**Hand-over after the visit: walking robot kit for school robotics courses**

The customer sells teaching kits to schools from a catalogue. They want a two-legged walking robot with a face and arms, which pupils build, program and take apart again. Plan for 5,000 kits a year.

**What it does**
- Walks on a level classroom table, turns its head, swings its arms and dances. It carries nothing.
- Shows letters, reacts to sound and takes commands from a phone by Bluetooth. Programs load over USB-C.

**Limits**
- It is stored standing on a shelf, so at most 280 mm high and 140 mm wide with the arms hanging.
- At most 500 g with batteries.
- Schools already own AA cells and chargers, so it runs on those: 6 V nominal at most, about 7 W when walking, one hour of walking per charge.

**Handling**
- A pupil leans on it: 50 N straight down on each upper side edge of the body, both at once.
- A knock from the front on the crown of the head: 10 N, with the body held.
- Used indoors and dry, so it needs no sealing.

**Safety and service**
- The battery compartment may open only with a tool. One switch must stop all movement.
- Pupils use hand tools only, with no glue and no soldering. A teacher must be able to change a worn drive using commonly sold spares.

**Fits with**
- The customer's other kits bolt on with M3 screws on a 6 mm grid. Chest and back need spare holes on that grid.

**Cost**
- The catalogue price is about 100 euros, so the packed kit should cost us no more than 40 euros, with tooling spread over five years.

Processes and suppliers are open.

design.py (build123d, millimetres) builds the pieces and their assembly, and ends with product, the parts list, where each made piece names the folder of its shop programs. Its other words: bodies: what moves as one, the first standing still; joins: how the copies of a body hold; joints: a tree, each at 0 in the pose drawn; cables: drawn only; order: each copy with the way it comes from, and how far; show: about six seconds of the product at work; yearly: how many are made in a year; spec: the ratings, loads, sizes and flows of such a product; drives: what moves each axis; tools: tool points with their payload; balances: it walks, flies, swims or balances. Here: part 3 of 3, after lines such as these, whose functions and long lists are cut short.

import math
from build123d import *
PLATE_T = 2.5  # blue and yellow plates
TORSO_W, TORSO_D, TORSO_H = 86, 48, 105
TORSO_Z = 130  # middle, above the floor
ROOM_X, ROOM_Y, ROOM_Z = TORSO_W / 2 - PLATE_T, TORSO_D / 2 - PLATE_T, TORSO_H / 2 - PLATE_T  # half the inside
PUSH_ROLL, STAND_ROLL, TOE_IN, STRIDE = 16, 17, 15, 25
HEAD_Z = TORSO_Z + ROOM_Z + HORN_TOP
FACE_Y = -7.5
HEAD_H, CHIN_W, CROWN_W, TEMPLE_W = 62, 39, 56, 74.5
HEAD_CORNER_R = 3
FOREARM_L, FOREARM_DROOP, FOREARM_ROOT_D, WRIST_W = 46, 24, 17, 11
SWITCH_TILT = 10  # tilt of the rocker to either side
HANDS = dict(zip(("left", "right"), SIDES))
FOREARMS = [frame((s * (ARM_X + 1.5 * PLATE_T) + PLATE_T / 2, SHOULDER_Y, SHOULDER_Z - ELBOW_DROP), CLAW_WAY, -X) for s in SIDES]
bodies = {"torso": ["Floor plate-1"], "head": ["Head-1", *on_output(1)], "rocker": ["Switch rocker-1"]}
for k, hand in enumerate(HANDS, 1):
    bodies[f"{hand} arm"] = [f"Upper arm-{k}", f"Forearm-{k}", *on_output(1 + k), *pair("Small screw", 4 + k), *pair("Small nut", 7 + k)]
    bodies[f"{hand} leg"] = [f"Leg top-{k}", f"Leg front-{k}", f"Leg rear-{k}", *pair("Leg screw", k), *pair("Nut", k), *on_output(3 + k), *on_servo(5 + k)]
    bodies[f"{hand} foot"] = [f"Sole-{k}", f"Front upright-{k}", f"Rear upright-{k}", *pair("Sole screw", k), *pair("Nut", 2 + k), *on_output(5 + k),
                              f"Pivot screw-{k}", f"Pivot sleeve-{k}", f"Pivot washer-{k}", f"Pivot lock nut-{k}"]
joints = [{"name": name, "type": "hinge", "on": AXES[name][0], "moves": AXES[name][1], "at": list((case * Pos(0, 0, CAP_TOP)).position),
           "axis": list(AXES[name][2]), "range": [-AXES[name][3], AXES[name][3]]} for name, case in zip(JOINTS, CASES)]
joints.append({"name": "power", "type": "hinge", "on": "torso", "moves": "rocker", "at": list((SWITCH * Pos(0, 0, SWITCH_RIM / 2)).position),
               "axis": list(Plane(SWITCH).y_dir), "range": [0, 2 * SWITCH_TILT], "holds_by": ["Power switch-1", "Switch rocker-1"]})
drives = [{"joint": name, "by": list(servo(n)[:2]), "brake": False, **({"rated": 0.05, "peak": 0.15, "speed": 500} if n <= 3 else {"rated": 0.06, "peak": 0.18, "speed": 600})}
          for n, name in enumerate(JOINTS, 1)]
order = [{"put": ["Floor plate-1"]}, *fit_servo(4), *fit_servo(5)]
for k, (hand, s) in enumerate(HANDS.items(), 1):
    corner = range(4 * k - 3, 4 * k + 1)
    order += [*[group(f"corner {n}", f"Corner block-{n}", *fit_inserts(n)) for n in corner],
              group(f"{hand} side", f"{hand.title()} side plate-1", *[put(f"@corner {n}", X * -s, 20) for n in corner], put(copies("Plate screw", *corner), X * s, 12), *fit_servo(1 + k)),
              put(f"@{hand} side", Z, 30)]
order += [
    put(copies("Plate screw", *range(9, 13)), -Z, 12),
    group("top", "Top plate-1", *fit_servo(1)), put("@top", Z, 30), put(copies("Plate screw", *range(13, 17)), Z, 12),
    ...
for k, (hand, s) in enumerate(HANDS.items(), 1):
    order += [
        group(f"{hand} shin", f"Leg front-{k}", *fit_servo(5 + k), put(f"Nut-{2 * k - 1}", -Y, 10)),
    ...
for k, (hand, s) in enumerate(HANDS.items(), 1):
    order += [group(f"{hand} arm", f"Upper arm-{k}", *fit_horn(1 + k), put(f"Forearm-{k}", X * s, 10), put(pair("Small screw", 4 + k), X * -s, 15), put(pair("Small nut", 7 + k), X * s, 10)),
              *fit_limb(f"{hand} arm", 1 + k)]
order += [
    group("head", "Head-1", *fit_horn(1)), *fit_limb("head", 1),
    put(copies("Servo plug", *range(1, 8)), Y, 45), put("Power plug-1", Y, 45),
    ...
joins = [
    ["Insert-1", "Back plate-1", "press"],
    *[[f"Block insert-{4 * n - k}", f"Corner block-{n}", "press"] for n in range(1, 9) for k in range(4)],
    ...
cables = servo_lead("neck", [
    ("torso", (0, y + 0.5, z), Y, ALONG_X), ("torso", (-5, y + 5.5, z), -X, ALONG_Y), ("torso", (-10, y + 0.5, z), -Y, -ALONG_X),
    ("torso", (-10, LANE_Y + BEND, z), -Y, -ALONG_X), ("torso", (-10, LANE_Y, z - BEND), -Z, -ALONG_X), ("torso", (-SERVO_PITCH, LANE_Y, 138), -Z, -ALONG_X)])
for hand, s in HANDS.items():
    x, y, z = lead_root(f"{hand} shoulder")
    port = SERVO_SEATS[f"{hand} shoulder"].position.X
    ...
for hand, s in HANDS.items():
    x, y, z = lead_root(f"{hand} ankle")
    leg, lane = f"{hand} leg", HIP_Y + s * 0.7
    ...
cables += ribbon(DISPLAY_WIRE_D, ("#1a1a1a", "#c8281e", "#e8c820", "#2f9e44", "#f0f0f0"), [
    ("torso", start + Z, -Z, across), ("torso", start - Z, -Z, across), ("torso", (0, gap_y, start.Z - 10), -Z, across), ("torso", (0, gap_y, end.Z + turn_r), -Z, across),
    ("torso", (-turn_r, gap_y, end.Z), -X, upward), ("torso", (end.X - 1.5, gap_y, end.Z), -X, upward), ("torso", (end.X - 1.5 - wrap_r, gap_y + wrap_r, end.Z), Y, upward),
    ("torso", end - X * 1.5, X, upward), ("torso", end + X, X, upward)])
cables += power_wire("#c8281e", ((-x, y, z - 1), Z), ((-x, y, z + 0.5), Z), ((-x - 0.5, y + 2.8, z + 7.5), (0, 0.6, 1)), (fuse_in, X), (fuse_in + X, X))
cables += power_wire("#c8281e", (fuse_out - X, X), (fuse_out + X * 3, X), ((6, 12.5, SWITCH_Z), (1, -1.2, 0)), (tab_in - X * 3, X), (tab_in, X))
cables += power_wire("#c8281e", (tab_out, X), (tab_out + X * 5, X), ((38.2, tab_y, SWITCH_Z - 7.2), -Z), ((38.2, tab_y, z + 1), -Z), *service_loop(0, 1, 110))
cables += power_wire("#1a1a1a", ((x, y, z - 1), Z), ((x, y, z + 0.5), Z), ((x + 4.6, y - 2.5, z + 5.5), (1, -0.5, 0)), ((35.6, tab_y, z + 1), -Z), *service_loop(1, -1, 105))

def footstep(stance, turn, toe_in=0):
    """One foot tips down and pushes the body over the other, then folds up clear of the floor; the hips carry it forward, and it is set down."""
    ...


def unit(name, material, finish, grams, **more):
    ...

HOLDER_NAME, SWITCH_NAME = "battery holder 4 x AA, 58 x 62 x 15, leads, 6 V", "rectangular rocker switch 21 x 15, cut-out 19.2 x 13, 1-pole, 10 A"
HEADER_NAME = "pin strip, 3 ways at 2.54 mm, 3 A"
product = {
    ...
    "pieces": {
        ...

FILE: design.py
        "Header bar": unit(HEADER_NAME, "pbt, glass-filled", "black plastic", 0.06),
        "Header pins": unit(HEADER_NAME, "brass, gold flash", "gold", 0.12),
        "Servo plug": unit("servo plug, JR 3-way, 2.54 mm pitch, 3 A", "pbt", "black plastic", 0.4),
        "Display header": unit("header JST PH 5-way, side entry, 2 A", "brass in pa66", "white plastic", 0.3),
        "Display plug": unit("plug JST PH 5-way, 2 A", "pa66", "white plastic", 0.2),
        "Power header": unit("header JST VH 2-way, top entry, 10 A", "brass in pa66", "white plastic", 0.6),
        "Power plug": unit("plug JST VH 2-way, 10 A", "pa66", "white plastic", 0.6),
        "USB socket": unit("USB Type-C receptacle, 16 contacts, through-hole shell legs", "stainless steel", "nickel", 0.6),
        "Radio socket": unit("socket strip, 4 ways at 2.54 mm, 3 A", "brass in pbt", "black plastic", 0.35),
        "Microphone socket": unit("socket strip, 3 ways at 2.54 mm, 3 A", "brass in pbt", "black plastic", 0.3),
        "Radio module": unit("Bluetooth Low Energy serial module on 4-pin carrier, 3.6 to 6 V, 10 mA", "FR4", "#1d4f9c plastic", 2),
        "Microphone": unit("electret microphone 6 x 2.7 with pins at 1.9 mm, -44 dB", "aluminium", "aluminium", 0.26),
        "Battery holder": unit(HOLDER_NAME, "pp", "black plastic", 11),
        "Battery contacts": unit(HOLDER_NAME, "spring steel, nickel plated", "nickel", 2, flexible=True),
        "Cell": {"bought": "CELL AA", "grams": 26},
        "Fuse": unit("in-line axial fuse 7 A, fast, in heat-shrink sleeve", "polyolefin", "black plastic", 0.4),
        "Cable tie": unit("nylon cable tie, strap 2.5 x 1, 100 long, closed round a flat saddle", "pa66", "natural white nylon", 0.3),
        "Power switch": unit(SWITCH_NAME, "pa66", "black plastic", 3),
        "Switch rocker": unit(SWITCH_NAME, "pa66", "red plastic", 1),
    },
    "bodies": bodies,
    "joins": joins,
    "joints": joints,
    "drives": drives,
    "tools": [{"on": f"Forearm-{k}", "at": list((arm * Pos(FOREARM_L, 0, PLATE_T / 2)).position), "payload_kg": 0} for k, arm in enumerate(FOREARMS, 1)],
    "balances": True,
    # Battery rail: four AA NiMH cells of 2000 mAh, the 4.8 V pack that the servos are rated for; 1.3 A walking, 3 A in peaks, 4.3 A with all servos
    #   stalled. It runs: holder, 7 A fuse in the red lead (22 AWG), 10 A switch, cable tie, VH plug, 3 A resettable fuse against a shorted servo lead,
    #   reverse-polarity transistor, 1000 uF. The black lead returns through the same tie. The switch is the stop: it cuts every drive.
    #   Cells and path have 0.3 ohm: a pack at 5 V gives 4.6 V walking and 4.1 V in the peaks, where an ankle still has 0.15 N m for the 0.11 that it needs.
    #   Alkaline cells (6 V, 0.8 ohm) do no harm, but sag to 3.6 V and walk weakly.
    # Servo rail: the battery rail through a 10 milliohm shunt and a transistor that is off until the processor turns it on, and so during every
    #   reset and upload. The kit's library turns it off if the current has not once fallen under 0.5 A in 3 s (a stall: each move ends at rest),
    #   or the resting pack is under 4.2 V.
    # Servos: each has its driver and potentiometer inside, takes 0.8 A at most from the servo rail, and gets its pulse from one pin of the
    #   ATmega328P through its own three-core lead and keyed header (orange signal, red supply, brown ground). None has a brake.
    # Logic rail: 5 V, 0.08 A, from the VH plug (0.5 A resettable fuse) or from USB, through a diode each, a step-up converter to 6 V and a linear
    #   regulator. It holds down to 2.4 V at the plug; a flat NiMH pack with all servos stalled leaves 3 V. It feeds the processor, the USB-serial
    #   bridge, the radio and the microphone board in their sockets, and the LED board on the five-core display cable (ground, 5 V, data, clock, latch).
    # Programs load through the USB-C socket in the floor, with the switch on or off. A TVS array at the socket guards both data lines and VBUS.
    "cables": cables,
    "order": order,
    "show": [
        {"move": {"power": 2 * SWITCH_TILT}, "seconds": 0.2}, {"light": True, "seconds": 0.2},
        *footstep("left", -STRIDE, TOE_IN), *footstep("right", STRIDE), *footstep("left", 0),
        {"move": {"left shoulder": -80, "right shoulder": -80, "neck": 60}, "seconds": 0.6},
        {"move": {"left shoulder": -30, "right shoulder": -30, "neck": -60}, "seconds": 0.7},
        {"move": {"left shoulder": 0, "right shoulder": 0, "neck": 0}, "seconds": 0.5},
    ],
    "spec": {"grams": 426, "size": [None, None, 254], "volts": 6, "watts": 7, "run_hours": 1,
             # A hand leaning on the torso, and a knock on the crown.
             "loads": [*[{"on": f"{hand.title()} side plate-1", "newtons": 50, "way": [0, 0, -1], "at": [s * (ROOM_X + PLATE_T / 2), 0, TORSO_Z + TORSO_H / 2]} for hand, s in HANDS.items()],
                       {"on": "Head-1", "newtons": 10, "way": [0, 1, 0], "at": [0, FACE_Y, HEAD_Z + HEAD_H - HEAD_CORNER_R]}]},
}
